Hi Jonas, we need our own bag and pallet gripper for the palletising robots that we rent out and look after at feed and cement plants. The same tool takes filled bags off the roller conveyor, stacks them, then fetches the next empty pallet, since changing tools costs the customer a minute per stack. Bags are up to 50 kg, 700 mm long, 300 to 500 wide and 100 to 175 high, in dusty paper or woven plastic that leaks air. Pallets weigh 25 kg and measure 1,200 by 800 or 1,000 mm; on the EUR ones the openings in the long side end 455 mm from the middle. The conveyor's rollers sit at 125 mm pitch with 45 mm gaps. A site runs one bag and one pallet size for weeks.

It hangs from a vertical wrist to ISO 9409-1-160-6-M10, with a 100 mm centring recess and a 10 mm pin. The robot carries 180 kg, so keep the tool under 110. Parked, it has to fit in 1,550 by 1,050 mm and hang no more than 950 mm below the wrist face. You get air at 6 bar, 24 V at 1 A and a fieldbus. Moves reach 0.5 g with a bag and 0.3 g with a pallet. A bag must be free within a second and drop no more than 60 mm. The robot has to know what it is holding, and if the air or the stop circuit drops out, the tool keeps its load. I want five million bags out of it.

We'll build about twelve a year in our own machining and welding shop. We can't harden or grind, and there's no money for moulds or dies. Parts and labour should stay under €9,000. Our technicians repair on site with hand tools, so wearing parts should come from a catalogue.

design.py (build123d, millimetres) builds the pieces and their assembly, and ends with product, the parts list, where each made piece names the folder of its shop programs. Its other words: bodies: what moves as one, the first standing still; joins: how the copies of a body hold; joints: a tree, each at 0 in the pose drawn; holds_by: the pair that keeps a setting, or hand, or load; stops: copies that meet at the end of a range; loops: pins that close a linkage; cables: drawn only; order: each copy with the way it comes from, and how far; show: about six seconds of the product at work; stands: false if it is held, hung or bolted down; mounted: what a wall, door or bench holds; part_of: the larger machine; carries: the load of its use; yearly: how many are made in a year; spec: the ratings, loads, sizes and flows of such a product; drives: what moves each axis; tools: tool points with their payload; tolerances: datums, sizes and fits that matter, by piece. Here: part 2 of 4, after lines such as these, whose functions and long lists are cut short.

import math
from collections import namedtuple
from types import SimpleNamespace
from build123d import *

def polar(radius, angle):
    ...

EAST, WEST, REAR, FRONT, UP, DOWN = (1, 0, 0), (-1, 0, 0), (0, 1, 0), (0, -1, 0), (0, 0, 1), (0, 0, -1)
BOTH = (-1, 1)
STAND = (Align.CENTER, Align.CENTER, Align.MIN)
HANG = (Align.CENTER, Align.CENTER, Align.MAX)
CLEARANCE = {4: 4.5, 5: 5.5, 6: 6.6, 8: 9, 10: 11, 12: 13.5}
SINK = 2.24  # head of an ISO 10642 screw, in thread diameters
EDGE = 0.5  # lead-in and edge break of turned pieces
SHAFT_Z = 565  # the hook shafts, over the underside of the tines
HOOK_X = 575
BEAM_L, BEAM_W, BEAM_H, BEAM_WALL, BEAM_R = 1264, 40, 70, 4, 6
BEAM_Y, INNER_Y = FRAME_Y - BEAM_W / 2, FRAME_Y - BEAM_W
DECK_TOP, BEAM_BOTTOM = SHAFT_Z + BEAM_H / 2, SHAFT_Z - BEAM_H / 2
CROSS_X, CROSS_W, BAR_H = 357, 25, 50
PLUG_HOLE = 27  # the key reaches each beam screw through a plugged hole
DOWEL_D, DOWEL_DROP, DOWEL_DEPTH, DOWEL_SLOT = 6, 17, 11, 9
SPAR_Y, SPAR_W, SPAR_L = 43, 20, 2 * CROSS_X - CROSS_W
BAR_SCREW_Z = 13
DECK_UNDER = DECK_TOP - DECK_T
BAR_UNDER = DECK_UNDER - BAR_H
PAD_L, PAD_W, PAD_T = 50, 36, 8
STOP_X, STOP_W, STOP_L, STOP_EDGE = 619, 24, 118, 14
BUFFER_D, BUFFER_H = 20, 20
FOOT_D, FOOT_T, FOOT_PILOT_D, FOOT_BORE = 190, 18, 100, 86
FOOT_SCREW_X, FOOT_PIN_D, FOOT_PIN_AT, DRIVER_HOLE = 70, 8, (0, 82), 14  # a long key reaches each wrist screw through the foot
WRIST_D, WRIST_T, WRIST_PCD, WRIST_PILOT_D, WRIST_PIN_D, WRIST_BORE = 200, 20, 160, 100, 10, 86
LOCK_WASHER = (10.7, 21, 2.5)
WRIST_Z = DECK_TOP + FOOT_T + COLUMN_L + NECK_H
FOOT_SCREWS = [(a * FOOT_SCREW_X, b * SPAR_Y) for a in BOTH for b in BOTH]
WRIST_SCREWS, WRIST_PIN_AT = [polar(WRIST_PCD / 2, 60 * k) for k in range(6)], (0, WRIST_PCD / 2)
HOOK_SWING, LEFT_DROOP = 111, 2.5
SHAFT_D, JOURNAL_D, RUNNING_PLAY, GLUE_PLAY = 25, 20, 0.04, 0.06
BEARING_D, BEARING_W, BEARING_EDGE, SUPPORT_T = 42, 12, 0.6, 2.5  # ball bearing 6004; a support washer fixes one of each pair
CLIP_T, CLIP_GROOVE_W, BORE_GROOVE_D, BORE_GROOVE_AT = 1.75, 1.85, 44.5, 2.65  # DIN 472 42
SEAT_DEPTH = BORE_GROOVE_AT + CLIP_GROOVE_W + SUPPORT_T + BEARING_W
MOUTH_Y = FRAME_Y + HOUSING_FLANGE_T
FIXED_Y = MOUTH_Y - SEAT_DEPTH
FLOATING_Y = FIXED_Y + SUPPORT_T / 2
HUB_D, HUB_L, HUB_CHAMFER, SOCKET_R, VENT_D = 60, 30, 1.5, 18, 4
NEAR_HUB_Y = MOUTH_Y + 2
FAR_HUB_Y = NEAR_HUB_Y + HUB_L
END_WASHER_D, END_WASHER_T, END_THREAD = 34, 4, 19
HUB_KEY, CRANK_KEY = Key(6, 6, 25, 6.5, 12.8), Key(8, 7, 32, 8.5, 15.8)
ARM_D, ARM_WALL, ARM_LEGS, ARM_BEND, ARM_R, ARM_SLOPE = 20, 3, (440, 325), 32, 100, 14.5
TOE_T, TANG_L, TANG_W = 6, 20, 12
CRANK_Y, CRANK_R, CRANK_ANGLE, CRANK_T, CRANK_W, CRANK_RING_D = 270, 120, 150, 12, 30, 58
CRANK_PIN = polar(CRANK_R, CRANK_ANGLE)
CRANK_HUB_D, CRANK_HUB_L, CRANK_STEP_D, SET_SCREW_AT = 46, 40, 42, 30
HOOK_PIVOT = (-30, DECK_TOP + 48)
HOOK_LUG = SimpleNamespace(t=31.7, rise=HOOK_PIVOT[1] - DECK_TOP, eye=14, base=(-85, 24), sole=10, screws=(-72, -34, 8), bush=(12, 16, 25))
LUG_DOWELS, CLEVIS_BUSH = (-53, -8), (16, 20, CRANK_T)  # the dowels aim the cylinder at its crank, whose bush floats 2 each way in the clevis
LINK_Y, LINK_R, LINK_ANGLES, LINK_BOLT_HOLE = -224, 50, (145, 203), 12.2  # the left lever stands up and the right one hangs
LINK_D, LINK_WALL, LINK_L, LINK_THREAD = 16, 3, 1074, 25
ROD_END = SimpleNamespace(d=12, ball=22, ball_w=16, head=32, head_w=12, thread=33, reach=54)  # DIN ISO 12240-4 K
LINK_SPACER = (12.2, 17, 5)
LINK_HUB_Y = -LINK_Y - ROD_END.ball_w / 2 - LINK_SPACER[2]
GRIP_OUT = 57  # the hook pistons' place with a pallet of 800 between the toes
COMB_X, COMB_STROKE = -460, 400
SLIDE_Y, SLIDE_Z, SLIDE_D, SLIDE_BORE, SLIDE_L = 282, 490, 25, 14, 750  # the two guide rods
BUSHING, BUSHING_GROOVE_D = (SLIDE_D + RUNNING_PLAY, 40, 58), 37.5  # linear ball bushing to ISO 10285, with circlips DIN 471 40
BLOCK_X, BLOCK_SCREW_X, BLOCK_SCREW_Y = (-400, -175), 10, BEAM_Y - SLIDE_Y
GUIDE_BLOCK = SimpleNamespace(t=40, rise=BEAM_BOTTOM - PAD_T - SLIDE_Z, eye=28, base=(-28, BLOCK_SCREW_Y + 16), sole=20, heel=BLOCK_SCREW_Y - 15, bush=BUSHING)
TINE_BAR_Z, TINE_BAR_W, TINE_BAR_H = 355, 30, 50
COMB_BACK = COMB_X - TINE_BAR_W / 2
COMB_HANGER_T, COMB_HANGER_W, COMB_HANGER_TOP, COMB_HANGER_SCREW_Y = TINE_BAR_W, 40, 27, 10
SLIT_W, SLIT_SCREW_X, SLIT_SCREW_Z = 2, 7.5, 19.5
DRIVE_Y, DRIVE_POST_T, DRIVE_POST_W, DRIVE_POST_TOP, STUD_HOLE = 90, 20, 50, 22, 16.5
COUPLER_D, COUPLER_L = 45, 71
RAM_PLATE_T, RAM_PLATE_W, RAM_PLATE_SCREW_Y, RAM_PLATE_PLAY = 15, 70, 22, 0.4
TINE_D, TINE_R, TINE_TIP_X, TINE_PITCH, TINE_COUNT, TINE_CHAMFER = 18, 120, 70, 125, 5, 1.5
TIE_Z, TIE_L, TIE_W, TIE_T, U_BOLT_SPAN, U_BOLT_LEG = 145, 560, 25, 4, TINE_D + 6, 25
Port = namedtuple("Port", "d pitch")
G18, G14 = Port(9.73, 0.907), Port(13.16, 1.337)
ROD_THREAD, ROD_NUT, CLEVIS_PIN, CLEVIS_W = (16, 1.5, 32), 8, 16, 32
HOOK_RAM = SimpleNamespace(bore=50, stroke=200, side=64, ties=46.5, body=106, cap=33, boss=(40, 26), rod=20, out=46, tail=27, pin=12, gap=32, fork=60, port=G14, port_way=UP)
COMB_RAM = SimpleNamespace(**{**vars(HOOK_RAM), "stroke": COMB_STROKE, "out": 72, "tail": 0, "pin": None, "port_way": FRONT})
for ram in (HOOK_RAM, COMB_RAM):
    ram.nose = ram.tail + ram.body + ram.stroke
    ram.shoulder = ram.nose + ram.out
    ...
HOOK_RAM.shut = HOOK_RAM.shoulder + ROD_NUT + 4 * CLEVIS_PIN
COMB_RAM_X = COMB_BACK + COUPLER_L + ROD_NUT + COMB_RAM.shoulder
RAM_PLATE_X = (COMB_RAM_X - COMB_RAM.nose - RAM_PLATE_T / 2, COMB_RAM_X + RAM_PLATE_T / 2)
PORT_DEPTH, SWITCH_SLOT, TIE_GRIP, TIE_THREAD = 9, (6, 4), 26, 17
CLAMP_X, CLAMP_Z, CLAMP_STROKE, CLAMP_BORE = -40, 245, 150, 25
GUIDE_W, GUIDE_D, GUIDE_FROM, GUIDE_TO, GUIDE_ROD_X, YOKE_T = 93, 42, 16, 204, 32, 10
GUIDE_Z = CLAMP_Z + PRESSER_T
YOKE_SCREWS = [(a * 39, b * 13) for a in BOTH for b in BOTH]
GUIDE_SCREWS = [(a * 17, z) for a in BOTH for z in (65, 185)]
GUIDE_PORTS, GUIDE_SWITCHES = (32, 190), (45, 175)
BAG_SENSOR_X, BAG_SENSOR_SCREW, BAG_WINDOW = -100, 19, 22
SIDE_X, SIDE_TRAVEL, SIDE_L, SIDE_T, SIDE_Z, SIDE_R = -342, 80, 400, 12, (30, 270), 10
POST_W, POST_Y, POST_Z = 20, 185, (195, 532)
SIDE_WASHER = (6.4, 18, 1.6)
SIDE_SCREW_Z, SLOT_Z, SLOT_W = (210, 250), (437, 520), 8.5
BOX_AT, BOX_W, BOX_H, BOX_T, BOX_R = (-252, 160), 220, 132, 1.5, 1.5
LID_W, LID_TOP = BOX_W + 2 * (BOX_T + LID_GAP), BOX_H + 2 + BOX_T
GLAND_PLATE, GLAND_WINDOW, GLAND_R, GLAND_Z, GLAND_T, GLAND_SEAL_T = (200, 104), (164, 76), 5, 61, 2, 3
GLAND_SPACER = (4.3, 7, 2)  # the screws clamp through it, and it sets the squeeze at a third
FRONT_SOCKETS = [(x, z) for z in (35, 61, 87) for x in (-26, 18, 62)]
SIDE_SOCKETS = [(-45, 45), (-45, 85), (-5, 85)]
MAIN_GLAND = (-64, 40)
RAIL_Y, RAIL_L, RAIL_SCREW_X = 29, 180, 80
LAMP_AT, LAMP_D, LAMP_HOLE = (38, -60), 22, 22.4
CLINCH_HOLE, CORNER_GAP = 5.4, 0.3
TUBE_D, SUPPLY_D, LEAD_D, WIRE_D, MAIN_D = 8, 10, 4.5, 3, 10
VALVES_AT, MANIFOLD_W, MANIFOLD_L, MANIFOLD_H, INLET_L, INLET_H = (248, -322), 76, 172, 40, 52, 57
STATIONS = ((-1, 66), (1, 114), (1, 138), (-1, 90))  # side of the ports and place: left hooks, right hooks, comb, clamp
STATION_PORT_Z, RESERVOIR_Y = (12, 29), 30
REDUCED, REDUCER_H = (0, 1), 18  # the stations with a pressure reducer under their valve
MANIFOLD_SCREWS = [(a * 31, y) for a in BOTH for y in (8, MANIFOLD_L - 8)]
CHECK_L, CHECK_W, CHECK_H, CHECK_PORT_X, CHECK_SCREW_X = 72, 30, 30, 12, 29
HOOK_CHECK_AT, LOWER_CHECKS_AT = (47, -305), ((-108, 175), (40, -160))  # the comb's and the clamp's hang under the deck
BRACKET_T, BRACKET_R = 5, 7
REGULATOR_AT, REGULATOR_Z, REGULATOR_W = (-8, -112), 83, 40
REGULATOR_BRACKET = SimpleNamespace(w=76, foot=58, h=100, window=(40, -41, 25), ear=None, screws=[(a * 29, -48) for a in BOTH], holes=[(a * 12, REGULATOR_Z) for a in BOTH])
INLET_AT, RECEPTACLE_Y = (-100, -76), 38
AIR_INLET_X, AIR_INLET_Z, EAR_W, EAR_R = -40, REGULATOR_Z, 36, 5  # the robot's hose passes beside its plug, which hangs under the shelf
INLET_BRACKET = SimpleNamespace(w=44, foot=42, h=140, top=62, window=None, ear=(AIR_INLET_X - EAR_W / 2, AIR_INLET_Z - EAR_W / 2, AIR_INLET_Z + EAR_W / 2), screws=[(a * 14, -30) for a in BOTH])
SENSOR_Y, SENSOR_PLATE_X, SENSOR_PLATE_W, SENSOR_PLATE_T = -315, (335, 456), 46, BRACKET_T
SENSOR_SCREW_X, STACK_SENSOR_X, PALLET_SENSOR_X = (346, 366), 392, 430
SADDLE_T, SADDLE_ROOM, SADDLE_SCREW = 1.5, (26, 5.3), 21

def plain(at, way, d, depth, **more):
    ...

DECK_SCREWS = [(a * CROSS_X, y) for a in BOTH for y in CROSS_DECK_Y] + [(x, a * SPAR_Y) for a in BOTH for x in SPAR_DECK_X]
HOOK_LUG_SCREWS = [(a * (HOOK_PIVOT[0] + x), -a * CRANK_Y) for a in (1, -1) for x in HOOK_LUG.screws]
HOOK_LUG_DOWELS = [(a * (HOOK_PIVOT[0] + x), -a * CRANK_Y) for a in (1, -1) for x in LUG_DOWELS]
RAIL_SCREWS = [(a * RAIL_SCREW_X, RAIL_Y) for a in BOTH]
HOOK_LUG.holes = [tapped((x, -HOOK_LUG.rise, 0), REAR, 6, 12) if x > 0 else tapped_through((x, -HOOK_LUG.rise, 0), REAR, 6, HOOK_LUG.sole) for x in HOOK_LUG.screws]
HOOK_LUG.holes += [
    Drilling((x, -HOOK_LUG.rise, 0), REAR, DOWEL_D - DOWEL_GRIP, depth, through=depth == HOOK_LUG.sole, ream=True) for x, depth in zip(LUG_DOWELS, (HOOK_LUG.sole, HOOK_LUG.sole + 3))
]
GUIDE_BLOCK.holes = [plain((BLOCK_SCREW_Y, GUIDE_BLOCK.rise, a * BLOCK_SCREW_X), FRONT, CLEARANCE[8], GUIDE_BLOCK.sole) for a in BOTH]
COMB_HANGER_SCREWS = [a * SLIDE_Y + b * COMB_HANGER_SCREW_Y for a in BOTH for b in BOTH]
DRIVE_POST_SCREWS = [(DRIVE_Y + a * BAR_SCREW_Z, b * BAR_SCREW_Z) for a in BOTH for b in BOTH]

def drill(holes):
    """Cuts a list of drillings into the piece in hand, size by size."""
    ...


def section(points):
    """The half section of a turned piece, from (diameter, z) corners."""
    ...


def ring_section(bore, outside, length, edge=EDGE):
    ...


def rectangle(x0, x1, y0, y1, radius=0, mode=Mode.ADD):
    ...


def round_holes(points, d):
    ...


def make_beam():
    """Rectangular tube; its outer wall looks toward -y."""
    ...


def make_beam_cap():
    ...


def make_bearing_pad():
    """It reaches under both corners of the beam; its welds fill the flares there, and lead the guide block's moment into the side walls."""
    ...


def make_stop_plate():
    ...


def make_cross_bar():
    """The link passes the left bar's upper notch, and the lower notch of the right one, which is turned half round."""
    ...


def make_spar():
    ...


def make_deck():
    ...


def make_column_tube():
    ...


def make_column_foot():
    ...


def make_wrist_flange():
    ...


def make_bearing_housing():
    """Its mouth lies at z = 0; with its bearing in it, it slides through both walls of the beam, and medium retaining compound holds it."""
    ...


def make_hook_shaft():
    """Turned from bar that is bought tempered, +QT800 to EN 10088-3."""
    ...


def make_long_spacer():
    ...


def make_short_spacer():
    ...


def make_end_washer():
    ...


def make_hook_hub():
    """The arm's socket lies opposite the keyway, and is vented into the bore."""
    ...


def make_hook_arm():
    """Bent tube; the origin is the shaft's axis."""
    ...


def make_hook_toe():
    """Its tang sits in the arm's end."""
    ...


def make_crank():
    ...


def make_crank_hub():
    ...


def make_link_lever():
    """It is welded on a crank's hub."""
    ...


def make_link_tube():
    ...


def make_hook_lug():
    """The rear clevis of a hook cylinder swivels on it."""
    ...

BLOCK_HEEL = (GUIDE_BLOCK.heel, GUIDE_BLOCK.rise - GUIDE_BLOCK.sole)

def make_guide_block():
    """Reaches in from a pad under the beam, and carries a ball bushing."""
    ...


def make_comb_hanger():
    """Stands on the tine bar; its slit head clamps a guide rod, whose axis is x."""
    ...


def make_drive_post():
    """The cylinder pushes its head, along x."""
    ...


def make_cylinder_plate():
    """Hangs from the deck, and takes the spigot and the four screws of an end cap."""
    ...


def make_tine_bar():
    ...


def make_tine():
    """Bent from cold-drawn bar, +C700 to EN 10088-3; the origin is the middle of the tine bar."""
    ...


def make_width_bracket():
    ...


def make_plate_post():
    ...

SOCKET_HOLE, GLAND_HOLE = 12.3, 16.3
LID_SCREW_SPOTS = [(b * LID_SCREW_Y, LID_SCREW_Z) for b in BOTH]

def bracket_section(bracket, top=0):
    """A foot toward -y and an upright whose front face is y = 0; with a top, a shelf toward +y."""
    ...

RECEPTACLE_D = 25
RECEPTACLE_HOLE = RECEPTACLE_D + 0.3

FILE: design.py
def make_inlet_bracket():
    with BuildPart() as bracket:
        extrude(bracket_section(INLET_BRACKET, INLET_BRACKET.top), INLET_BRACKET.w / 2, both=True)
        tip, low, high = INLET_BRACKET.ear
        with BuildSketch(Plane.XZ):
            rectangle(tip, 0, low, high, EAR_R)
        extrude(amount=-BRACKET_T)
        drill([plain((*p, 0), UP, CLEARANCE[5], BRACKET_T) for p in INLET_BRACKET.screws])
        drill([plain((AIR_INLET_X, 0, AIR_INLET_Z), REAR, GLAND_HOLE, BRACKET_T), plain((0, RECEPTACLE_Y, INLET_BRACKET.h), DOWN, RECEPTACLE_HOLE, BRACKET_T)])
    return bracket.part


def make_sensor_bracket():
    with BuildPart() as bracket:
        with BuildSketch():
            rectangle(*SENSOR_PLATE_X, -SENSOR_PLATE_W / 2, SENSOR_PLATE_W / 2, 5)
            round_holes([(x, 0) for x in SENSOR_SCREW_X], CLEARANCE[5])
            round_holes([(STACK_SENSOR_X, 0)], 18.4)
            round_holes([(PALLET_SENSOR_X, 0)], 30.4)
        extrude(amount=SENSOR_PLATE_T)
    return bracket.part


# Bought parts

CAP_HEAD = {4: (7, 3), 5: (8.5, 4), 6: (10, 5), 8: (13, 6), 10: (16, 8), 12: (18, 10)}  # head and key
BUTTON_HEAD = {4: (7.6, 2.2, 2.5), 5: (9.5, 2.75, 3), 6: (10.5, 3.3, 4), 8: (14, 4.4, 5)}
WASHER = {6: (6.4, 12, 1.6), 8: (8.4, 16, 1.6), 10: (10.5, 20, 2)}
BEAM_SCREW = (12, 30, 24, 2.5)  # thread, length, and the flange's diameter and thickness
E_CLIP = {12: (9, 18.5, 1.1), 16: (12, 23, 1.3)}  # by the pin: groove, outside, thickness


def hexagon(across_flats, z0, z1, mode=Mode.ADD):
    with BuildSketch(Plane.XY.offset(z0)) as six:
        RegularPolygon(across_flats / 2, 6, major_radius=False)
    extrude(six.sketch, z1 - z0, mode=mode)


def stud(at, way, d, length, mode=Mode.ADD):
    with Locations(Plane(at, z_dir=way)):
        Cylinder(d / 2, length, align=STAND, mode=mode)


def push_in(at, way, tube):
    """The collar and mouth of a push-in cartridge."""
    stud(at, way, tube + 6, 6)
    stud(Vector(at) - Vector(way) * 6, way, tube, 12, Mode.SUBTRACT)


def shank(d, length):
    return [(0, -length), (d - 1.2, -length), (d, 0.6 - length)]


def turned(corners):
    with BuildPart() as part:
        revolve(section(corners), Axis.Z)
    return part.part


def make_cap_screw(d, length):
    head, key = CAP_HEAD[d]
    with BuildPart() as screw:
        revolve(section([*shank(d, length), (d, 0), (head, 0), (head, 0.9 * d), (head - 0.2 * d, d), (0, d)]), Axis.Z)
        hexagon(key, 0.45 * d, d, Mode.SUBTRACT)
    return screw.part


def make_flange_screw(d, length, flange, t):
    with BuildPart() as screw:
        add(make_cap_screw(d, length))
        stud((0, 0, 0), UP, flange, t)
    return screw.part


def make_button_screw(d, length):
    head, high, key = BUTTON_HEAD[d]
    with BuildPart() as screw:
        revolve(section([*shank(d, length), (d, 0), (head, 0), (head, 0.15 * high), (0.85 * head, 0.55 * high), (0.45 * head, high), (0, high)]), Axis.Z)
        hexagon(key, 0.4 * high, high, Mode.SUBTRACT)
    return screw.part


def make_sunk_screw(d, length):
    with BuildPart() as screw:
        revolve(section([*shank(d, length), (d, (1 - SINK) * d / 2), (SINK * d, 0), (0, 0)]), Axis.Z)
        hexagon(BUTTON_HEAD[d][2], -0.44 * d, 0, Mode.SUBTRACT)
    return screw.part


def make_set_screw(d, length):
    with BuildPart() as screw:
        revolve(section([*shank(d, length), (d, 0), (0, 0)]), Axis.Z)
        hexagon(d / 2, -d / 2, 0, Mode.SUBTRACT)
    return screw.part


def make_ring(bore, outside, length):
    return turned([(bore, 0), (outside, 0), (outside, length), (bore, length)])


def make_bearing():
    """Its inner and its outer ring."""
    with BuildPart() as inner:
        add(make_ring(JOURNAL_D, 27, BEARING_W))
        chamfer(inner.edges().filter_by(GeomType.CIRCLE).sort_by(SortBy.RADIUS)[:2], BEARING_EDGE)
    with BuildPart() as outer:
        add(make_ring(27.1, BEARING_D, BEARING_W))
        chamfer(outer.edges().filter_by(GeomType.CIRCLE).sort_by(SortBy.RADIUS)[-2:], BEARING_EDGE)
    return inner.part, outer.part


def make_nut(d, across_flats, height, collar=0):
    with BuildPart() as nut:
        hexagon(across_flats, 0, height)
        if collar:
            stud((0, 0, height), UP, across_flats - 1, collar)
        Cylinder(d / 2, height + collar, align=STAND, mode=Mode.SUBTRACT)
    return nut.part


def make_clinch_nut():
    return turned([(4, -0.9), (CLINCH_HOLE, -0.9), (CLINCH_HOLE, 0), (7.9, 0), (7.9, 2), (4, 2)])


def make_dowel(d, length):
    return turned([(0, 0), (0.8 * d, 0), (d, 0.1 * d), (d, length - 0.1 * d), (0.8 * d, length), (0, length)])


def make_key(key):
    with BuildPart() as bar:
        with BuildSketch(Plane.YZ.offset(key.floor)):
            SlotOverall(key.l, key.w, rotation=90)
        extrude(amount=key.h)
    return bar.part


def make_circlip(bore, outside, gap):
    with BuildPart() as clip:
        with BuildSketch():
            Circle(outside / 2)
            Circle(bore / 2, mode=Mode.SUBTRACT)
            rectangle(0, outside, -gap / 2, gap / 2, mode=Mode.SUBTRACT)
        extrude(amount=CLIP_T)
    return clip.part


def make_e_clip(pin):
    groove, outside, t = E_CLIP[pin]
    with BuildPart() as clip:
        with BuildSketch():
            Circle(outside / 2)
            Circle(groove / 2, mode=Mode.SUBTRACT)
            Polygon((0, -0.4 * groove), (outside, -0.55 * groove), (outside, 0.55 * groove), (0, 0.4 * groove), align=None, mode=Mode.SUBTRACT)
        extrude(amount=t)
    return clip.part


PIN_END_PLAY = 0.4


def make_pin(d, grip):
    """Clevis pin with a groove; its head lies under z = 0."""
    groove, _, t = E_CLIP[d]
    at, fit = grip + PIN_END_PLAY, d - 0.05
    return turned([
        (0, -3), (d + 4, -3), (d + 5, -2.5), (d + 5, 0), (fit, 0), (fit, at), (groove, at), (groove, at + t + 0.05),
        (fit, at + t + 0.05), (fit, at + 3), (fit - 1.6, at + 3.8), (0, at + 3.8),
    ])


def make_hole_plug():
    return turned([(0, 2), (PLUG_HOLE + 1, 1.5), (PLUG_HOLE + 3, 0), (PLUG_HOLE, 0), (PLUG_HOLE, -BEAM_WALL - 0.1), (PLUG_HOLE + 0.8, -BEAM_WALL - 0.5), (PLUG_HOLE - 1, -8), (PLUG_HOLE - 3, -8), (PLUG_HOLE - 3, 0), (0, 0)])


def make_buffer():
    return turned([*shank(6, 8), (6, 0), (BUFFER_D, 0), (BUFFER_D, BUFFER_H - 2), (BUFFER_D - 4, BUFFER_H), (0, BUFFER_H)])


def make_saddle():
    half, height = SADDLE_ROOM[0] / 2, SADDLE_ROOM[1]
    with BuildPart() as saddle:
        with BuildSketch(Plane.XZ):
            rectangle(-SADDLE_SCREW - 6, SADDLE_SCREW + 6, 0, SADDLE_T)
            rectangle(-half - SADDLE_T, half + SADDLE_T, 0, height + SADDLE_T)
            rectangle(-half, half, 0, height, mode=Mode.SUBTRACT)
        extrude(amount=6, both=True)
        drill([plain((a * SADDLE_SCREW, 0, 0), UP, CLEARANCE[5], SADDLE_T) for a in BOTH])
    return saddle.part


def make_guide_rod():
    with BuildPart() as rod:
        revolve(ring_section(SLIDE_BORE, SLIDE_D, SLIDE_L, 1.5), Axis.Z)
    return rod.part


BUSHING_GROOVE_AT = GUIDE_BLOCK.t / 2 + 0.1


def make_ball_bushing():
    """The origin is its middle."""
    with BuildPart() as bushing:
        with Locations((0, 0, -BUSHING[2] / 2)):
            add(make_ring(*BUSHING))
        chamfer(bushing.edges().filter_by(GeomType.CIRCLE), EDGE)
        with BuildSketch(Plane.XZ):
            for a in BOTH:
                rectangle(BUSHING_GROOVE_D / 2, BUSHING[1], *sorted((a * BUSHING_GROOVE_AT, a * (BUSHING_GROOVE_AT + CLIP_GROOVE_W))))
        revolve(axis=Axis.Z, mode=Mode.SUBTRACT)
    return bushing.part


def make_coupler():
    """Its stud points to -z, and the piston rod is screwed into its top; the ball inside it yields 2 mm and 4 degrees."""
    d, _, length = ROD_THREAD
    with BuildPart() as coupler:
        revolve(section([*shank(d, length), (d, 0), (0, 0)]), Axis.Z)
        hexagon(24, 0, 12)
        stud((0, 0, 12), UP, COUPLER_D, 32)
        hexagon(30, 44, COUPLER_L)
        stud((0, 0, COUPLER_L), DOWN, d, length, Mode.SUBTRACT)
    return coupler.part


def make_rod_end():
    """Its housing, with the shank along +x, and its ball."""
    end = ROD_END
    with BuildPart() as housing:
        Cylinder(end.head / 2, end.head_w)
        chamfer(housing.edges().filter_by(GeomType.CIRCLE), 1)
        stud((0, 0, 0), EAST, end.d - 2, end.reach)
        stud((end.reach, 0, 0), WEST, end.d, end.thread)
        Sphere(end.ball / 2 + RUNNING_PLAY, mode=Mode.SUBTRACT)
    with BuildPart() as ball:
        Sphere(end.ball / 2)
        Box(end.head, end.head, end.ball_w, mode=Mode.INTERSECT)
        Cylinder((end.d + RUNNING_PLAY) / 2, end.ball_w, mode=Mode.SUBTRACT)
    return housing.part, ball.part


def make_u_bolt():
    with BuildPart() as bolt:
        with BuildLine():
            leg = Line((-U_BOLT_LEG, -U_BOLT_SPAN / 2), (0, -U_BOLT_SPAN / 2))
            bow = JernArc(leg @ 1, leg % 1, U_BOLT_SPAN / 2, 180)
            Line(bow @ 1, (-U_BOLT_LEG, U_BOLT_SPAN / 2))
        with BuildSketch(Plane(leg @ 0, z_dir=EAST)):
            Circle(3)
        sweep()
    return bolt.part


# A cylinder lies along +x from its rear face, or from its rear pivot, whose pin runs along y.


def ram_cap(ram, start, inward, port):
    with BuildSketch(Plane.YZ.offset(start)) as square:
        RectangleRounded(ram.side, ram.side, 5)
    extrude(square.sketch, ram.cap)
    stud((port, 0, 0), inward, ram.rod + 6, ram.cap / 2, Mode.SUBTRACT)
    stud((port, 0, 0), ram.port_way, 6, ram.side, Mode.SUBTRACT)
    stud(Vector(port, 0, 0) + Vector(ram.port_way) * (ram.side / 2 - PORT_DEPTH - 1), ram.port_way, ram.port.d, ram.side, Mode.SUBTRACT)
    stud((port, ram.side / 2 - 2, ram.side / 5), REAR, 9, 2, Mode.SUBTRACT)  # the cushion's screw


def tie_holes(ram, end, way):
    """A bolted cylinder shows only the M8 threads in its tie screws' heads"""
    for y, z in ram.corners:
        if ram.pin:
            stud((end, y, z), way, 6.4, ram.cap, Mode.SUBTRACT)
            stud(Vector(end, y, z) + Vector(way) * TIE_GRIP, way, 10.4, ram.cap, Mode.SUBTRACT)
        else:
            stud(Vector(end, y, z) + Vector(way) * (ram.cap - TIE_THREAD), way, 8, TIE_THREAD, Mode.SUBTRACT)


def make_plain_rear_cap(ram):
    with BuildPart() as cap:
        ram_cap(ram, 0, EAST, ram.ports[0])
        stud((0, 0, 0), WEST, ram.boss[0], 4)
        tie_holes(ram, *ram.ends[0])
    return cap.part


def make_rear_cap(ram):
    clear = ram.pin + 4.5
    with BuildPart() as cap:
        ram_cap(ram, ram.tail, EAST, ram.ports[0])
        with BuildSketch(Plane.YZ.offset(clear)):
            RectangleRounded(ram.side - 2, ram.side - 2, 6)
        extrude(amount=ram.tail - clear)
        with BuildSketch(Plane.XZ.offset(ram.gap / 2), Plane.XZ.offset(-ram.fork / 2)):
            Circle(ram.pin)
            rectangle(0, clear, -ram.pin, ram.pin)
            Circle(ram.pin / 2, mode=Mode.SUBTRACT)
        extrude(amount=(ram.fork - ram.gap) / 2)
        tie_holes(ram, *ram.ends[0])
    return cap.part


def make_front_cap(ram):
    with BuildPart() as cap:
        ram_cap(ram, ram.nose - ram.cap, WEST, ram.ports[1])
        stud((ram.nose, 0, 0), EAST, *ram.boss)
        stud((0, 0, 0), EAST, ram.rod + 0.1, ram.shoulder, Mode.SUBTRACT)
        tie_holes(ram, *ram.ends[1])
    return cap.part


def make_barrel(ram):
    side, (slot, deep) = ram.side - 2, SWITCH_SLOT
    with BuildPart() as barrel:
        with BuildSketch(Plane.YZ.offset(ram.tail + ram.cap)):
            RectangleRounded(side, side, 7)
            Circle(ram.bore / 2, mode=Mode.SUBTRACT)
            round_holes(ram.corners, 6)
            with Locations(*[(a * (side - deep) / 2, -ram.side / 5) for a in BOTH]):
                Rectangle(deep, slot, mode=Mode.SUBTRACT)
        extrude(amount=ram.body + ram.stroke - 2 * ram.cap)
    return barrel.part


def make_piston_rod(ram):
    """Drawn fully in."""
    start, (d, _, length) = ram.tail + ram.cap, ROD_THREAD
    with BuildPart() as rod:
        stud((start, 0, 0), EAST, ram.bore - 0.1, ram.body - 2 * ram.cap)
        stud((start, 0, 0), EAST, ram.rod, ram.shoulder - start)
        stud((ram.shoulder, 0, 0), EAST, d, length)
    return rod.part


CLEVIS_PLAY = 0.3


def make_rod_clevis():
    """The origin is the middle of its pin."""
    d = CLEVIS_PIN
    with BuildPart() as clevis:
        with BuildSketch(Plane.XZ) as flat:
            rectangle(-2.6 * d, 1.2 * d, -d, d)
            fillet(flat.vertices().group_by(Axis.X)[-1], 0.8 * d)
            Circle(d / 2, mode=Mode.SUBTRACT)
        extrude(amount=d, both=True)
        Box(4 * d, d + CLEVIS_PLAY, 2 * d, mode=Mode.SUBTRACT)
        stud((-4 * d, 0, 0), EAST, 1.65 * d, 1.4 * d)
        stud((-4 * d, 0, 0), EAST, d, 2 * d, Mode.SUBTRACT)
    return clevis.part


ELBOW_Z, ELBOW_REACH = 15, 26


def make_flow_control(port):
    with BuildPart() as elbow:
        stud((0, 0, 1 - PORT_DEPTH), UP, port.d, PORT_DEPTH)
        hexagon(round(port.d) + 3, 0, 5)
        stud((0, 0, 5), UP, round(port.d) + 3, 19)
        stud((0, 0, 24), UP, 9, 10)
        stud((0, 0, ELBOW_Z), EAST, TUBE_D + 5, ELBOW_REACH)
        stud((ELBOW_REACH, 0, ELBOW_Z), WEST, TUBE_D, 12, Mode.SUBTRACT)
        stud((ELBOW_REACH, 0, ELBOW_Z), WEST, 4, ELBOW_REACH, Mode.SUBTRACT)
        stud((0, 0, ELBOW_Z + 2), DOWN, 4.5, 30, Mode.SUBTRACT)
    return elbow.part


SWITCH_LEAD = (16, 0, 5)


def make_cylinder_switch():
    with BuildPart() as switch:
        Box(2 * SWITCH_LEAD[0], 14, 10, align=STAND)
        chamfer(switch.faces().sort_by(Axis.Z)[-1].edges(), 1.5)
        Box(26, *SWITCH_SLOT, align=HANG)
    return switch.part


GUIDE_SLOT_X = 14


def make_guided_body():
    with BuildPart() as body:
        with BuildSketch(Plane.XY.offset(GUIDE_FROM)):
            RectangleRounded(GUIDE_W, GUIDE_D, 3)
            round_holes([(a * GUIDE_ROD_X, 0) for a in BOTH], 16.08)
            with Locations(*[(a * GUIDE_SLOT_X, (GUIDE_D - SWITCH_SLOT[1]) / 2) for a in BOTH]):
                Rectangle(*SWITCH_SLOT, mode=Mode.SUBTRACT)
        extrude(amount=GUIDE_TO - GUIDE_FROM)
        stud((0, 0, GUIDE_FROM), UP, 12.1, 20, Mode.SUBTRACT)
        stud((0, 0, GUIDE_FROM + 10), UP, CLAMP_BORE, GUIDE_TO - GUIDE_FROM - 16, Mode.SUBTRACT)
        for x, z in GUIDE_SCREWS:
            stud((x, -GUIDE_D / 2, z), REAR, 6, 11, Mode.SUBTRACT)
        for z in GUIDE_PORTS:
            stud((GUIDE_W / 2, 12, z), WEST, G18.d, PORT_DEPTH + 1, Mode.SUBTRACT)
            stud((GUIDE_W / 2, 11, z), WEST, 4, GUIDE_W / 2, Mode.SUBTRACT)
    return body.part


def make_guided_yoke():
    with BuildPart() as yoke:
        with BuildSketch():
            RectangleRounded(GUIDE_W - 2, GUIDE_D - 4, 3)
            round_holes(YOKE_SCREWS, 6)
        extrude(amount=YOKE_T)
        for a in BOTH:
            stud((a * GUIDE_ROD_X, 0, YOKE_T), UP, 16, GUIDE_TO + 20)
        stud((0, 0, YOKE_T), UP, 12, GUIDE_TO - 6 - YOKE_T)
        stud((0, 0, GUIDE_TO - 6), DOWN, CLAMP_BORE - 0.1, GUIDE_TO - GUIDE_FROM - 16 - CLAMP_STROKE)
    return yoke.part


def make_bag_sensor():
    """It looks down through the windows in the clamp's plate and facing, and stays clear of the bag."""
    with BuildPart() as sensor:
        with BuildSketch():
            RectangleRounded(50, 30, 4)
            round_holes([(a * BAG_SENSOR_SCREW, 0) for a in BOTH], 4)
        extrude(amount=12)
    return sensor.part


SUPPLY_PORT, VALVE_SOCKET, SILENCERS = (-MANIFOLD_W / 2, 34, 40), (0, MANIFOLD_L - 11, MANIFOLD_H), [(a * 12, MANIFOLD_L, 16) for a in BOTH]


def make_manifold():
    with BuildPart() as manifold:
        Box(MANIFOLD_W, MANIFOLD_L, MANIFOLD_H, align=(Align.CENTER, Align.MIN, Align.MIN))
        with BuildSketch():
            rectangle(-MANIFOLD_W / 2, MANIFOLD_W / 2, 0, INLET_L, 3)
        extrude(amount=INLET_H)
        with BuildSketch(Plane.XY.offset(7)):
            with Locations(*MANIFOLD_SCREWS):
                Rectangle(14, 16)
        extrude(amount=INLET_H, mode=Mode.SUBTRACT)
        drill([plain((*p, 0), UP, CLEARANCE[5], 7) for p in MANIFOLD_SCREWS])
        with Locations(*[(x, 0, 20) for x in (-12, 0, 12)]):
            Box(4, 4, 28, mode=Mode.SUBTRACT)
        for side, y in STATIONS:
            for z in STATION_PORT_Z:
                push_in((side * MANIFOLD_W / 2, y, z), (side, 0, 0), TUBE_D)
        push_in(SUPPLY_PORT, WEST, SUPPLY_D)
        stud(VALVE_SOCKET, UP, 15, 13)
        stud(Vector(VALVE_SOCKET) + (0, 0, 5), UP, 12, 8, Mode.SUBTRACT)
        stud((0, RESERVOIR_Y, INLET_H), DOWN, G14.d, 11, Mode.SUBTRACT)
        for at in SILENCERS:
            stud(at, FRONT, G14.d, 11, Mode.SUBTRACT)
    return manifold.part


def make_valve():
    with BuildPart() as valve:
        Box(62, 22, 28, align=STAND)
        with Locations(*[(a * 45, 0, 3) for a in BOTH]):
            Box(28, 20, 34, align=STAND)
        chamfer(valve.faces().group_by(Axis.Z)[-1].edges(), 2)
        for a in BOTH:
            stud((a * 22, 0, 28), UP, 7, 3)
    return valve.part


def make_reducer():
    """A plate between manifold and valve, with its setting screw toward +x."""
    with BuildPart() as reducer:
        with BuildSketch():
            rectangle(-31, 58, -11, 11, 2)
        extrude(amount=REDUCER_H)
        stud((58, 0, REDUCER_H / 2), EAST, 14, 12)
    return reducer.part


def make_pressure_switch():
    with BuildPart() as switch:
        Box(28, 28, 18, align=STAND)
        chamfer(switch.faces().sort_by(Axis.Z)[-1].edges(), 1.5)
    return switch.part


def make_silencer():
    return turned([(0, -8), (G14.d, -8), (G14.d, 0), (17, 0), (17, 5), (15, 5), (12, 26), (0, 26)])


def make_reservoir():
    with BuildPart() as tank:
        stud((0, 0, 4), UP, 40, 92)
        fillet(tank.edges().filter_by(GeomType.CIRCLE), 9)
        stud((0, 0, -8), UP, G14.d, 8)
        hexagon(19, 0, 4)
        hexagon(17, 96, 106)
    return tank.part


def make_check_valve():
    with BuildPart() as block:
        Box(CHECK_L, CHECK_W, CHECK_H, align=STAND)
        chamfer(block.edges().filter_by(Axis.Z), 2)
        for a in BOTH:
            push_in((a * CHECK_PORT_X, CHECK_W / 2, CHECK_H / 2), REAR, TUBE_D)
            push_in((a * CHECK_PORT_X, 0, CHECK_H), UP, TUBE_D)
            stud((a * 18, -CHECK_W / 2, CHECK_H / 2), FRONT, 10, 4)  # bleed button
            stud((a * CHECK_SCREW_X, 0, 0), UP, CLEARANCE[5], CHECK_H, Mode.SUBTRACT)
            stud((a * CHECK_SCREW_X, 0, CHECK_H), DOWN, 10, 3, Mode.SUBTRACT)
    return block.part


BONNET = Port(30, 1)
REGULATOR_THREADS = (((0, -REGULATOR_W / 2, 18), DOWN, BONNET), ((0, -REGULATOR_W / 2, -18), UP, BONNET), ((0, -REGULATOR_W, 0), REAR, G18))


def make_regulator():
    """The origin is the middle of its back."""
    half = REGULATOR_W / 2
    with BuildPart() as body:
        Box(REGULATOR_W, REGULATOR_W, 36, align=(Align.CENTER, Align.MAX, Align.CENTER))
        fillet(body.edges().filter_by(Axis.Z), 4)
        for a in BOTH:
            push_in((a * half, -half, 0), (a, 0, 0), SUPPLY_D)
        for x, _ in REGULATOR_BRACKET.holes:
            stud((x, 0, 0), FRONT, 5, 10, Mode.SUBTRACT)
        for at, way, (d, _) in REGULATOR_THREADS:
            stud(at, way, d, 8, Mode.SUBTRACT)
    return body.part


def make_regulator_knob():
    with BuildPart() as knob:
        revolve(section([(0, -6), (BONNET.d, -6), (BONNET.d, 0), (36, 0), (36, 8), (26, 12), (26, 18), (31, 18), (31, 40), (27, 43), (0, 43)]), Axis.Z)
        with PolarLocations(16.5, 10):
            with Locations((0, 0, 20)):
                Cylinder(2.5, 25, align=STAND, mode=Mode.SUBTRACT)
    return knob.part


def make_filter_bowl():
    return turned([(26, 6), (BONNET.d, 6), (BONNET.d, 0), (34, 0), (34, -36), (26, -46), (10, -48), (10, -56), (0, -56), (0, -45), (22, -43), (26, -35)])


def make_gauge():
    return turned([(0, -6), (G18.d, -6), (G18.d, 0), (27, 0), (27, 12), (24, 12), (24, 10.5), (0, 10.5)])


BULKHEAD_ENDS = (-20, 14)


def make_bulkhead():
    with BuildPart() as union:
        stud((0, 0, BULKHEAD_ENDS[0]), UP, 16, BULKHEAD_ENDS[1] - BULKHEAD_ENDS[0])
        hexagon(22, 0, 6)
        stud((0, 0, BULKHEAD_ENDS[0]), UP, SUPPLY_D, 40, Mode.SUBTRACT)
    return union.part


RECEPTACLE_BODY, RECEPTACLE_END = 14, 14


def make_receptacle():
    """Each end has the M23 x 1 thread and the socket of an M23 connector."""
    foot, top = -RECEPTACLE_BODY - RECEPTACLE_END, 3 + RECEPTACLE_END
    return turned([
        (0, foot + 11), (18, foot + 11), (18, foot), (23, foot), (23, -RECEPTACLE_BODY), (RECEPTACLE_D, -RECEPTACLE_BODY), (RECEPTACLE_D, 0),
        (31, 0), (31, 3), (23, 3), (23, top), (18, top), (18, top - 11), (0, top - 11),
    ])


MAIN_PLUG_L = 62


def make_main_plug():
    return turned([(23, 0), (27, 0), (27, 20), (25, 22), (25, 46), (20, 48), (20, 58), (14, MAIN_PLUG_L), (0, MAIN_PLUG_L), (0, 12), (23, 12)])


SOCKET_FRONT, SOCKET_BACK, PLUG_L = 13, 12, 36


def make_socket():
    with BuildPart() as socket:
        revolve(section([(0, -SOCKET_BACK), (12, -SOCKET_BACK), (12, 0), (15, 0), (15, SOCKET_FRONT), (12, SOCKET_FRONT), (12, 5), (0, 5)]), Axis.Z)
        hexagon(17, 0, 4)
    return socket.part


def make_plug():
    return turned([(0, -7), (12, -7), (12, 0), (15, 0), (15, 9), (13, 10), (13, 24), (8, PLUG_L), (0, PLUG_L)])


ANGLED_LEAD = (-34, 0, 24)


def make_angled_plug():
    with BuildPart() as plug:
        stud((0, 0, 0), UP, 15, 31)
        with Locations(Plane((0, 0, ANGLED_LEAD[2]), z_dir=WEST)):
            Cone(6.5, 4.5, -ANGLED_LEAD[0], align=STAND)
        stud((0, 0, 0), UP, 12, 10, Mode.SUBTRACT)
    return plug.part


def make_gland():
    with BuildPart() as gland:
        revolve(section([(0, -8), (16, -8), (16, 0), (15.2, 3.5), (15.2, 5.5), (21.2, 7), (21.2, 19), (15.2, 25), (0, 25)]), Axis.Z)
        hexagon(19, 0, 3.5)
        stud((0, 0, -8), UP, MAIN_D, 33, Mode.SUBTRACT)
    return gland.part


LAMP_BACK = 38


def make_lamp():
    with BuildPart() as lamp:
        stud((0, 0, 4), UP, 27, 22)
        fillet(lamp.edges().sort_by(Axis.Z)[-1], 11)
        revolve(section([(0, -LAMP_BACK), (20, -LAMP_BACK), (20, -12), (LAMP_D, -12), (LAMP_D, 0), (30, 0), (30, 4), (0, 4)]), Axis.Z)
    return lamp.part


RAIL_H, MODULE, TERMINAL, END_BRACKET = 7.5, (104, 70, 56), (8, 56, 42), (8, 44, 28)


def make_rail():
    """Top-hat rail TS 35 x 7.5 to EN 60715."""
    with BuildPart() as rail:
        with BuildSketch(Plane.YZ):
            rectangle(-13.5, 13.5, 0, RAIL_H)
            rectangle(-17.5, 17.5, RAIL_H - 1, RAIL_H)
            rectangle(-12.5, 12.5, 1, RAIL_H, mode=Mode.SUBTRACT)
        extrude(amount=RAIL_L / 2, both=True)
        drill([plain((x, 0, 0), UP, CLEARANCE[5], 1) for x, _ in RAIL_SCREWS])
    return rail.part


def make_rail_device(length, depth, height):
    """A housing that snaps over the rail's flanges."""
    with BuildPart() as device:
        with BuildSketch(Plane.YZ):
            rectangle(-depth / 2, depth / 2, RAIL_H, RAIL_H + 0.6 * height)
            rectangle(-depth / 4, depth / 4, RAIL_H, RAIL_H + height)
            for a in BOTH:
                Polygon(*[(a * y, z) for y, z in ((17.6, RAIL_H), (17.6, 6.4), (17, 6.4), (18, 4), (19, 4), (19, RAIL_H))][::a], align=None)
        extrude(amount=length / 2, both=True)
    return device.part


PALLET_SENSOR_TOP = 56


def make_pallet_sensor():
    return turned([(0, -26), (30, -26), (30, 0), (36, 0), (36, 36), (22, 50), (12, 50), (12, PALLET_SENSOR_TOP + 10), (0, PALLET_SENSOR_TOP + 10)])


STACK_LEAD = (0, 16, 44)


def make_stack_sensor():
    with BuildPart() as sensor:
        Box(22, 2 * STACK_LEAD[1], 56, align=STAND)
        chamfer(sensor.faces().sort_by(Axis.Z)[-1].edges(), 3)
        stud((0, 0, 0), DOWN, 18, 18)
        stud((0, -STACK_LEAD[1], 38), FRONT, 10, 2)
    return sensor.part


# Where the copies lie


def upright(x, y, z, turn=0):
    """A flat piece on edge: its x runs along the beams, its y upward and its z toward the front."""
    return Location((x, y, z), (90, 0, 0)) * Rotation(0, 0, turn)


def aim(at, way, x_dir=None):
    return Plane(origin=at, x_dir=x_dir, z_dir=way).location


def lift(z):
    return Location((0, 0, z))


def spot(place, *point):
    return (place * Location(point)).position


def heading(place, way):
    return tuple(round(v, 4) for v in spot(place, *way) - place.position)


def ram_place(ram, pivot, pin, y):
    """The places of barrel, rod and rod clevis of a cylinder between two points."""
    dx, dz = pin[0] - pivot[0], pin[1] - pivot[1]
    barrel, length = aim((pivot[0], y, pivot[1]), (dz, 0, -dx), (dx, 0, dz)), math.hypot(dx, dz)
    return SimpleNamespace(ram=ram, barrel=barrel, out=length - ram.shut, rod=barrel * Location((length - ram.shut, 0, 0)), eye=barrel * Location((length, 0, 0)))


def hook_ram(side, droop):
    x, z = polar(CRANK_R, CRANK_ANGLE - droop)
    left = ram_place(HOOK_RAM, HOOK_PIVOT, (x - HOOK_X, z + SHAFT_Z), -CRANK_Y)
    return SimpleNamespace(ram=HOOK_RAM, out=left.out, barrel=side * left.barrel, rod=side * left.rod, eye=side * left.eye)


FLIP = Rotation(180, 0, 0)
SIDES, DROOPS = (Location(), Rotation(0, 0, 180)), (LEFT_DROOP, 0)
BEAMS = [side * Location((0, -BEAM_Y, SHAFT_Z)) for side in SIDES]
BEAM_SEATS = [beam * aim((a * CROSS_X, BEAM_W / 2 - BEAM_WALL, 0), FRONT) for beam in BEAMS for a in BOTH]
HOUSINGS = [beam * aim((a * HOOK_X, BEAM_Y - MOUTH_Y, 0), FRONT) for beam in BEAMS for a in BOTH]
CRANKS = [side * upright(-HOOK_X, 0, SHAFT_Z, -droop) for side, droop in zip(SIDES, DROOPS)]
SHAFTS = [crank * Rotation(0, 0, 180 - ARM_SLOPE) for crank in CRANKS]
HUBS = [shaft * lift(z) for shaft in SHAFTS for z in (FAR_HUB_Y, -NEAR_HUB_Y - HUB_L)]
ARMS = [hub * lift(HUB_L / 2) * Rotation(0, 0, 180) for hub in HUBS]
TOES = [arm * Location((ARM_LEGS[0], 0, 0), (0, 0, ARM_BEND)) * Location((ARM_LEGS[1], 0, -TOE_T / 2)) for arm in ARMS]
SHAFT_TIPS = [shaft * aim((0, 0, z), way) for shaft in SHAFTS for z, way in ((FAR_HUB_Y + HUB_L, UP), (-NEAR_HUB_Y - HUB_L, DOWN))]
HOOK_BEARINGS = [shaft * lift(z) for shaft in SHAFTS for z in (FIXED_Y, -FLOATING_Y - BEARING_W)]
CRANK_HUBS = [*[shaft * lift(CRANK_Y - CRANK_T / 2) for shaft in SHAFTS], SHAFTS[0] * lift(LINK_HUB_Y) * FLIP, SHAFTS[1] * lift(-LINK_HUB_Y)]
HOOK_LUGS = [side * upright(HOOK_PIVOT[0], -CRANK_Y, HOOK_PIVOT[1]) for side in SIDES]
HOOK_RAMS = [hook_ram(side, droop) for side, droop in zip(SIDES, DROOPS)]
LINK_LEVERS = [upright(a * HOOK_X, 0, SHAFT_Z, angle) * lift(LINK_HUB_Y - CRANK_T) for a, angle in zip(BOTH, LINK_ANGLES)]
LINK_PINS = [spot(lever, LINK_R, 0, CRANK_T + LINK_SPACER[2] + ROD_END.ball_w / 2) for lever in LINK_LEVERS]
LINK_WAY = LINK_PINS[1] - LINK_PINS[0]
ROD_ENDS = [aim(pin, FRONT, LINK_WAY * a) for pin, a in zip(LINK_PINS, (1, -1))]
LINK_ENDS = [place * aim(((LINK_WAY.length - LINK_L) / 2, 0, 0), EAST) for place in ROD_ENDS]

GUIDE_BLOCKS = [aim((x, a * SLIDE_Y, SLIDE_Z), (a, 0, 0), (0, a, 0)) for a in BOTH for x in BLOCK_X]
COMB_HANGERS = [Location((COMB_X, a * SLIDE_Y, SLIDE_Z)) * side for a, side in zip(BOTH, SIDES)]
RAM_PLATES = [aim((x - RAM_PLATE_T / 2, DRIVE_Y, SLIDE_Z), EAST, REAR) for x in RAM_PLATE_X]
COMB_DRIVE = SimpleNamespace(ram=COMB_RAM, barrel=aim((COMB_RAM_X, DRIVE_Y, SLIDE_Z), UP, WEST))
COUPLER = aim((COMB_BACK, DRIVE_Y, SLIDE_Z), EAST, REAR)
TIE_X = COMB_X - TINE_D / 2
RAMS = [*HOOK_RAMS, COMB_DRIVE]


def pin_place(place, grip):
    return place * aim((0, grip / 2, 0), FRONT, DOWN)


def clip_place(place, grip):
    return pin_place(place, grip) * lift(grip + PIN_END_PLAY)


def elbows(drive, outlets):
    ram = drive.ram
    return [drive.barrel * aim(Vector(x, 0, 0) + Vector(ram.port_way) * ram.side / 2, ram.port_way, way) for x, way in zip(ram.ports, outlets)]


GUIDE = Location((CLAMP_X, 0, GUIDE_Z))
PRESSER = Location((CLAMP_X, 0, CLAMP_Z))
HANGER = upright(CLAMP_X, -GUIDE_D / 2, GUIDE_Z)
SIDE_SEATS = [aim((SIDE_X + SIDE_T, a * POST_Y, z), EAST) for a in BOTH for z in SIDE_SCREW_Z]
HOOK_ELBOWS = [place for drive in HOOK_RAMS for place in elbows(drive, (WEST, WEST))]
COMB_ELBOWS = elbows(COMB_DRIVE, (EAST, WEST))
CLAMP_ELBOWS = [GUIDE * aim((GUIDE_W / 2, 12, z), EAST, FRONT) for z in GUIDE_PORTS]
SWITCH_PLACES = (HOOK_RAM.switches, (HOOK_RAM.tail + HOOK_RAM.body / 2 + GRIP_OUT, HOOK_RAM.switches[1]), COMB_RAM.switches)  # the right cylinder reports the grip
SWITCHES = [drive.barrel * aim((x, drive.ram.side / 2 - 1, -drive.ram.side / 5), REAR, way) for drive, places, way in zip(RAMS, SWITCH_PLACES, (WEST, WEST, EAST)) for x in places]
SWITCHES += [GUIDE * aim((a * GUIDE_SLOT_X, GUIDE_D / 2, z), REAR, UP) for a, z in zip(BOTH, GUIDE_SWITCHES)]

VALVES = Location((*VALVES_AT, DECK_TOP))
CHECKS = [*[side * Location((*HOOK_CHECK_AT, DECK_TOP)) for side in SIDES], *[aim((*at, DECK_UNDER), DOWN, REAR) for at in LOWER_CHECKS_AT]]

REGULATOR_STAND, INLET = Location((*REGULATOR_AT, DECK_TOP)), Location((*INLET_AT, DECK_TOP))
REGULATOR = REGULATOR_STAND * lift(REGULATOR_Z)
BULKHEAD = INLET * aim((AIR_INLET_X, BRACKET_T, AIR_INLET_Z), REAR, EAST)
RECEPTACLE = INLET * Location((0, RECEPTACLE_Y, INLET_BRACKET.h))
MAIN_PLUG = RECEPTACLE * lift(5)
ROBOT_PLUG = RECEPTACLE * lift(-RECEPTACLE_BODY - 2) * FLIP  # it is supplied for the robot's own cable
SENSOR_Z = DECK_TOP + SENSOR_PLATE_T
PALLET_SENSOR, STACK_SENSOR = Location((PALLET_SENSOR_X, SENSOR_Y, SENSOR_Z)), Location((STACK_SENSOR_X, SENSOR_Y, SENSOR_Z))
ANGLED_PLUG = PALLET_SENSOR * lift(PALLET_SENSOR_TOP)

BOX = Location((*BOX_AT, DECK_TOP))
BOX_FRONT = BOX * upright(0, -BOX_W / 2, 0)
GLAND_FACE = BOX_FRONT * lift(GLAND_SPACER[2] + GLAND_T)
SOCKETS = [*[GLAND_FACE * Location(p) for p in FRONT_SOCKETS], *[BOX * aim((BOX_W / 2, y, z), EAST, REAR) for y, z in SIDE_SOCKETS]]
SOCKET_WALLS = [GLAND_T] * len(FRONT_SOCKETS) + [BOX_T] * len(SIDE_SOCKETS)
GLAND = GLAND_FACE * Location(MAIN_GLAND)
LAMP = BOX * Location((*LAMP_AT, LID_TOP))
RAIL = BOX * Location((0, RAIL_Y, BOX_T))
MODULE_AT = RAIL * Location((25, 0, 0))
TERMINALS = [RAIL * Location((-64 + (TERMINAL[0] + 0.2) * k, 0, 0)) for k in range(5)]
RAIL_ENDS = [TERMINALS[0] * Location((-TERMINAL[0] - 0.2, 0, 0)), MODULE_AT * Location(((MODULE[0] + END_BRACKET[0]) / 2 + 0.2, 0, 0))]
LID_SEATS = [BOX * aim((a * BOX_W / 2, y, z), (a, 0, 0)) for a in BOTH for y, z in LID_SCREW_SPOTS]

if __name__ == "__main__":
    beam, beam_cap, pad, stop_plate, cross_bar, spar = make_beam(), make_beam_cap(), make_bearing_pad(), make_stop_plate(), make_cross_bar(), make_spar()
    housing, hook_shaft, hub, arm, toe, end_washer = make_bearing_housing(), make_hook_shaft(), make_hook_hub(), make_hook_arm(), make_hook_toe(), make_end_washer()
    long_spacer, short_spacer, crank, crank_hub, hook_lug = make_long_spacer(), make_short_spacer(), make_crank(), make_crank_hub(), make_hook_lug()
    link_lever, guide_block, comb_hanger, cylinder_plate = make_link_lever(), make_guide_block(), make_comb_hanger(), make_cylinder_plate()
    tine, cheek, post = make_tine(), make_width_bracket(), make_plate_post()
    cap_screw = {size: make_cap_screw(*size) for size in ((5, 12), (5, 16), (5, 35), (6, 20), (6, 40), (8, 30), (8, 40), (10, 35), (10, 70), (10, 80), (12, 50))}
    button_screw = {size: make_button_screw(*size) for size in ((4, 10), (4, 12), (5, 10), (5, 12), (6, 12), (6, 25), (8, 20))}
    sunk_screw = {size: make_sunk_screw(*size) for size in ((6, 20), (6, 25), (8, 25))}
    washer = {d: make_ring(*size) for d, size in WASHER.items()}
    (inner_ring, outer_ring), support_washer, side_washer = make_bearing(), make_ring(30, BEARING_D - 0.1, SUPPORT_T), make_ring(*SIDE_WASHER)
    hook_caps, hook_barrel, hook_rod, clevis = (make_rear_cap(HOOK_RAM), make_front_cap(HOOK_RAM)), make_barrel(HOOK_RAM), make_piston_rod(HOOK_RAM), make_rod_clevis()
    nut_m6, nut_m12, nut_m16, clinch_nut = make_nut(6, 10, 5.2, 1.8), make_nut(12, 18, 6), make_nut(16, 24, ROD_NUT), make_clinch_nut()
    ram_elbow, clamp_elbow, switch, reducer = make_flow_control(G14), make_flow_control(G18), make_cylinder_switch(), make_reducer()
    dowel, hole_plug, buffer, u_bolt, hub_key, crank_key = make_dowel(DOWEL_D, 16), make_hole_plug(), make_buffer(), make_u_bolt(), make_key(HUB_KEY), make_key(CRANK_KEY)
    bushing_clip, bore_clip, set_screw, beam_screw = make_circlip(BUSHING_GROOVE_D, 46, 5), make_circlip(36.5, BORE_GROOVE_D, 8), make_set_screw(6, 10), make_flange_screw(*BEAM_SCREW)
    clevis_bush, lug_bush, guide_rod, ball_bushing = make_ring(*CLEVIS_BUSH), make_ring(*HOOK_LUG.bush), make_guide_rod(), make_ball_bushing()
    (rod_end, rod_end_ball), link_spacer, lock_nut_m12 = make_rod_end(), make_ring(*LINK_SPACER), make_nut(12, 18, 10.8, 3.6)
    hook_pin, clevis_pin, small_clip, large_clip = make_pin(HOOK_RAM.pin, HOOK_RAM.fork), make_pin(CLEVIS_PIN, CLEVIS_W), make_e_clip(HOOK_RAM.pin), make_e_clip(CLEVIS_PIN)
    valve, silencer, check_valve, socket, plug, terminal = make_valve(), make_silencer(), make_check_valve(), make_socket(), make_plug(), make_rail_device(*TERMINAL)
    main_plug, saddle, lock_washer, gland_spacer, end_bracket = make_main_plug(), make_saddle(), make_ring(*LOCK_WASHER), make_ring(*GLAND_SPACER), make_rail_device(*END_BRACKET)

    assembly = Compound(children=[
        lift(DECK_UNDER) * make_deck(),  # Deck-1
        *[Location((0, a * SPAR_Y, SHAFT_Z)) * spar for a in BOTH],  # Spar
        *[side * Location((-CROSS_X, 0, SHAFT_Z)) * cross_bar for side in SIDES],  # Cross bar
        *[aim((a * (CROSS_X + CROSS_W / 2), b * SPAR_Y, SHAFT_Z + c * BAR_SCREW_Z), (a, 0, 0)) * cap_screw[8, 40] for a in BOTH for b in BOTH for c in BOTH],  # Spar screw
        *[Location((*p, DECK_TOP)) * sunk_screw[8, 25] for p in DECK_SCREWS],  # Deck screw
        lift(DECK_TOP) * make_column_foot(),  # Column foot-1
        lift(DECK_TOP + FOOT_T) * make_column_tube(),  # Column tube-1
        lift(WRIST_Z) * make_wrist_flange(),  # Wrist flange-1
        Location((*WRIST_PIN_AT, WRIST_Z + 4)) * make_dowel(WRIST_PIN_D, 24),  # Wrist pin-1
        Location((*FOOT_PIN_AT, DECK_UNDER + 2)) * make_dowel(FOOT_PIN_D, 20),  # Foot pin-1
        *[aim((*p, WRIST_Z), DOWN) * lock_washer for p in WRIST_SCREWS],  # Wrist lock washer
        *[aim((*p, WRIST_Z - LOCK_WASHER[2]), DOWN) * cap_screw[10, 35] for p in WRIST_SCREWS],  # Wrist screw
        *[aim((*p, BAR_UNDER), DOWN) * washer[10] for p in FOOT_SCREWS],  # Column washer
        *[aim((*p, BAR_UNDER - WASHER[10][2]), DOWN) * cap_screw[10, 80] for p in FOOT_SCREWS],  # Column screw
        *[place * beam for place in BEAMS],  # Beam
        *[place * aim((a * BEAM_L / 2, 0, 0), (a, 0, 0), REAR) * beam_cap for place in BEAMS for a in BOTH],  # Beam cap
        *[Location((x, a * BEAM_Y, BEAM_BOTTOM - PAD_T)) * pad for a in BOTH for x in BLOCK_X],  # Bearing pad
        *[side * Location((-STOP_X, -CRANK_Y, BEAM_BOTTOM - PAD_T)) * stop_plate for side in SIDES],  # Stop plate
        Location((-STOP_X, -CRANK_Y, BEAM_BOTTOM)) * washer[6],  # Buffer shim-1
        *[side * Location((-STOP_X, -CRANK_Y, BEAM_BOTTOM + shim)) * buffer for side, shim in zip(SIDES, (WASHER[6][2], 0))],  # Buffer
        *[place * aim((a * CROSS_X, BEAM_W / 2 + DOWEL_DEPTH, -DOWEL_DROP), FRONT) * dowel for place in BEAMS for a in BOTH],  # Beam dowel
        *[place * beam_screw for place in BEAM_SEATS],  # Beam screw
        *[place * lift(BEAM_W - BEAM_WALL) * hole_plug for place in BEAM_SEATS],  # Hole plug
        *[place * housing for place in HOUSINGS],  # Bearing housing
        *[place * lift(-BORE_GROOVE_AT - CLIP_GROOVE_W) * bore_clip for place in HOUSINGS],  # Bearing circlip
        *[place * lift(BEARING_W - SEAT_DEPTH) * support_washer for place in HOUSINGS[::2]],  # Support washer
        *[place * outer_ring for place in HOOK_BEARINGS],  # Hook bearing outer
        *[place * inner_ring for place in HOOK_BEARINGS],  # Hook bearing inner
        *[place * hook_shaft for place in SHAFTS],  # Hook shaft
        *[place * lift(FIXED_Y + BEARING_W) * long_spacer for place in SHAFTS],  # Long spacer
        *[place * lift(-NEAR_HUB_Y) * short_spacer for place in SHAFTS],  # Short spacer
        *[place * lift(HUB_L / 2) * hub_key for place in HUBS],  # Hub key
        *[place * hub for place in HUBS],  # Hook hub
        *[place * arm for place in ARMS],  # Hook arm
        *[place * toe for place in TOES],  # Hook toe
        *[place * end_washer for place in SHAFT_TIPS],  # End washer
        *[place * lift(END_WASHER_T) * button_screw[8, 20] for place in SHAFT_TIPS],  # End screw, thread lock
        *[place * lift(CRANK_HUB_L / 2) * crank_key for place in CRANK_HUBS],  # Crank key
        *[place * crank_hub for place in CRANK_HUBS],  # Crank hub
        *[place * lift(CRANK_Y - CRANK_T / 2) * crank for place in CRANKS],  # Crank
        *[place * Location((*CRANK_PIN, CRANK_Y - CLEVIS_BUSH[2] / 2)) * clevis_bush for place in CRANKS],  # Crank bush
        *[place * aim((-SHAFT_D / 2 - 10, 0, SET_SCREW_AT), WEST) * set_screw for place in CRANK_HUBS],  # Set screw
        *[place * link_lever for place in LINK_LEVERS],  # Link lever
        LINK_ENDS[0] * make_link_tube(),  # Link tube-1
        *[place * FLIP * nut_m12 for place in LINK_ENDS],  # Link nut
        *[place * rod_end for place in ROD_ENDS],  # Rod end
        *[place * rod_end_ball for place in ROD_ENDS],  # Rod end ball
        *[place * aim((LINK_R, 0, 0), DOWN) * cap_screw[12, 50] for place in LINK_LEVERS],  # Link screw
        *[place * Location((LINK_R, 0, CRANK_T)) * link_spacer for place in LINK_LEVERS],  # Link spacer
        *[place * lift(ROD_END.ball_w / 2) * lock_nut_m12 for place in ROD_ENDS],  # Link screw nut
        *[place * hook_lug for place in HOOK_LUGS],  # Hook lug
        *[place * lift(-HOOK_LUG.bush[2] / 2) * lug_bush for place in HOOK_LUGS],  # Hook lug bush
        *[aim((*p, DECK_UNDER), DOWN) * cap_screw[6, 20] for p in HOOK_LUG_SCREWS],  # Hook lug screw
        *[aim((*p, DECK_TOP + HOOK_LUG.sole), DOWN) * dowel for p in HOOK_LUG_DOWELS],  # Hook lug dowel
        *[drive.barrel * hook_caps[0] for drive in HOOK_RAMS],  # Hook cylinder rear cap
        *[drive.barrel * hook_barrel for drive in HOOK_RAMS],  # Hook cylinder barrel
        *[drive.barrel * hook_caps[1] for drive in HOOK_RAMS],  # Hook cylinder front cap
        *[drive.rod * hook_rod for drive in HOOK_RAMS],  # Hook piston rod
        *[drive.rod * aim((HOOK_RAM.shoulder, 0, 0), EAST) * nut_m16 for drive in HOOK_RAMS],  # Hook rod nut
        *[drive.eye * clevis for drive in HOOK_RAMS],  # Hook rod clevis
        *[pin_place(drive.barrel, HOOK_RAM.fork) * hook_pin for drive in HOOK_RAMS],  # Hook pivot pin
        *[pin_place(drive.eye, CLEVIS_W) * clevis_pin for drive in HOOK_RAMS],  # Hook clevis pin
        *[clip_place(drive.barrel, HOOK_RAM.fork) * small_clip for drive in HOOK_RAMS],  # Hook pivot clip
        *[clip_place(drive.eye, CLEVIS_W) * large_clip for drive in HOOK_RAMS],  # Hook clevis clip
        *[place * ram_elbow for place in HOOK_ELBOWS],  # Hook flow control
        *[place * guide_block for place in GUIDE_BLOCKS],  # Guide block
        *[place * aim((BLOCK_SCREW_Y, BLOCK_HEEL[1], a * BLOCK_SCREW_X), FRONT) * cap_screw[8, 30] for place in GUIDE_BLOCKS for a in BOTH],  # Guide block screw
        *[place * ball_bushing for place in GUIDE_BLOCKS],  # Ball bushing
        *[place * aim((0, 0, a * BUSHING_GROOVE_AT), (0, 0, a), FRONT) * bushing_clip for place in GUIDE_BLOCKS for a in BOTH],  # Bushing circlip
        *[aim((COMB_BACK, a * SLIDE_Y, SLIDE_Z), EAST) * guide_rod for a in BOTH],  # Guide rod
        *[place * comb_hanger for place in COMB_HANGERS],  # Comb hanger
        *[place * aim((a * SLIT_SCREW_X, -COMB_HANGER_W / 2, SLIT_SCREW_Z), FRONT) * cap_screw[6, 40] for place in COMB_HANGERS for a in BOTH],  # Rod clamp screw
        *[aim((COMB_X, y, TINE_BAR_Z - TINE_BAR_H / 2), DOWN) * cap_screw[10, 70] for y in COMB_HANGER_SCREWS],  # Comb hanger screw
        Location((COMB_BACK - DRIVE_POST_T / 2, DRIVE_Y, SLIDE_Z)) * make_drive_post(),  # Drive post-1
        *[aim((COMB_BACK - DRIVE_POST_T, y, TINE_BAR_Z + z), WEST) * cap_screw[8, 40] for y, z in DRIVE_POST_SCREWS],  # Drive post screw
        Location((COMB_X, 0, TINE_BAR_Z)) * make_tine_bar(),  # Tine bar-1
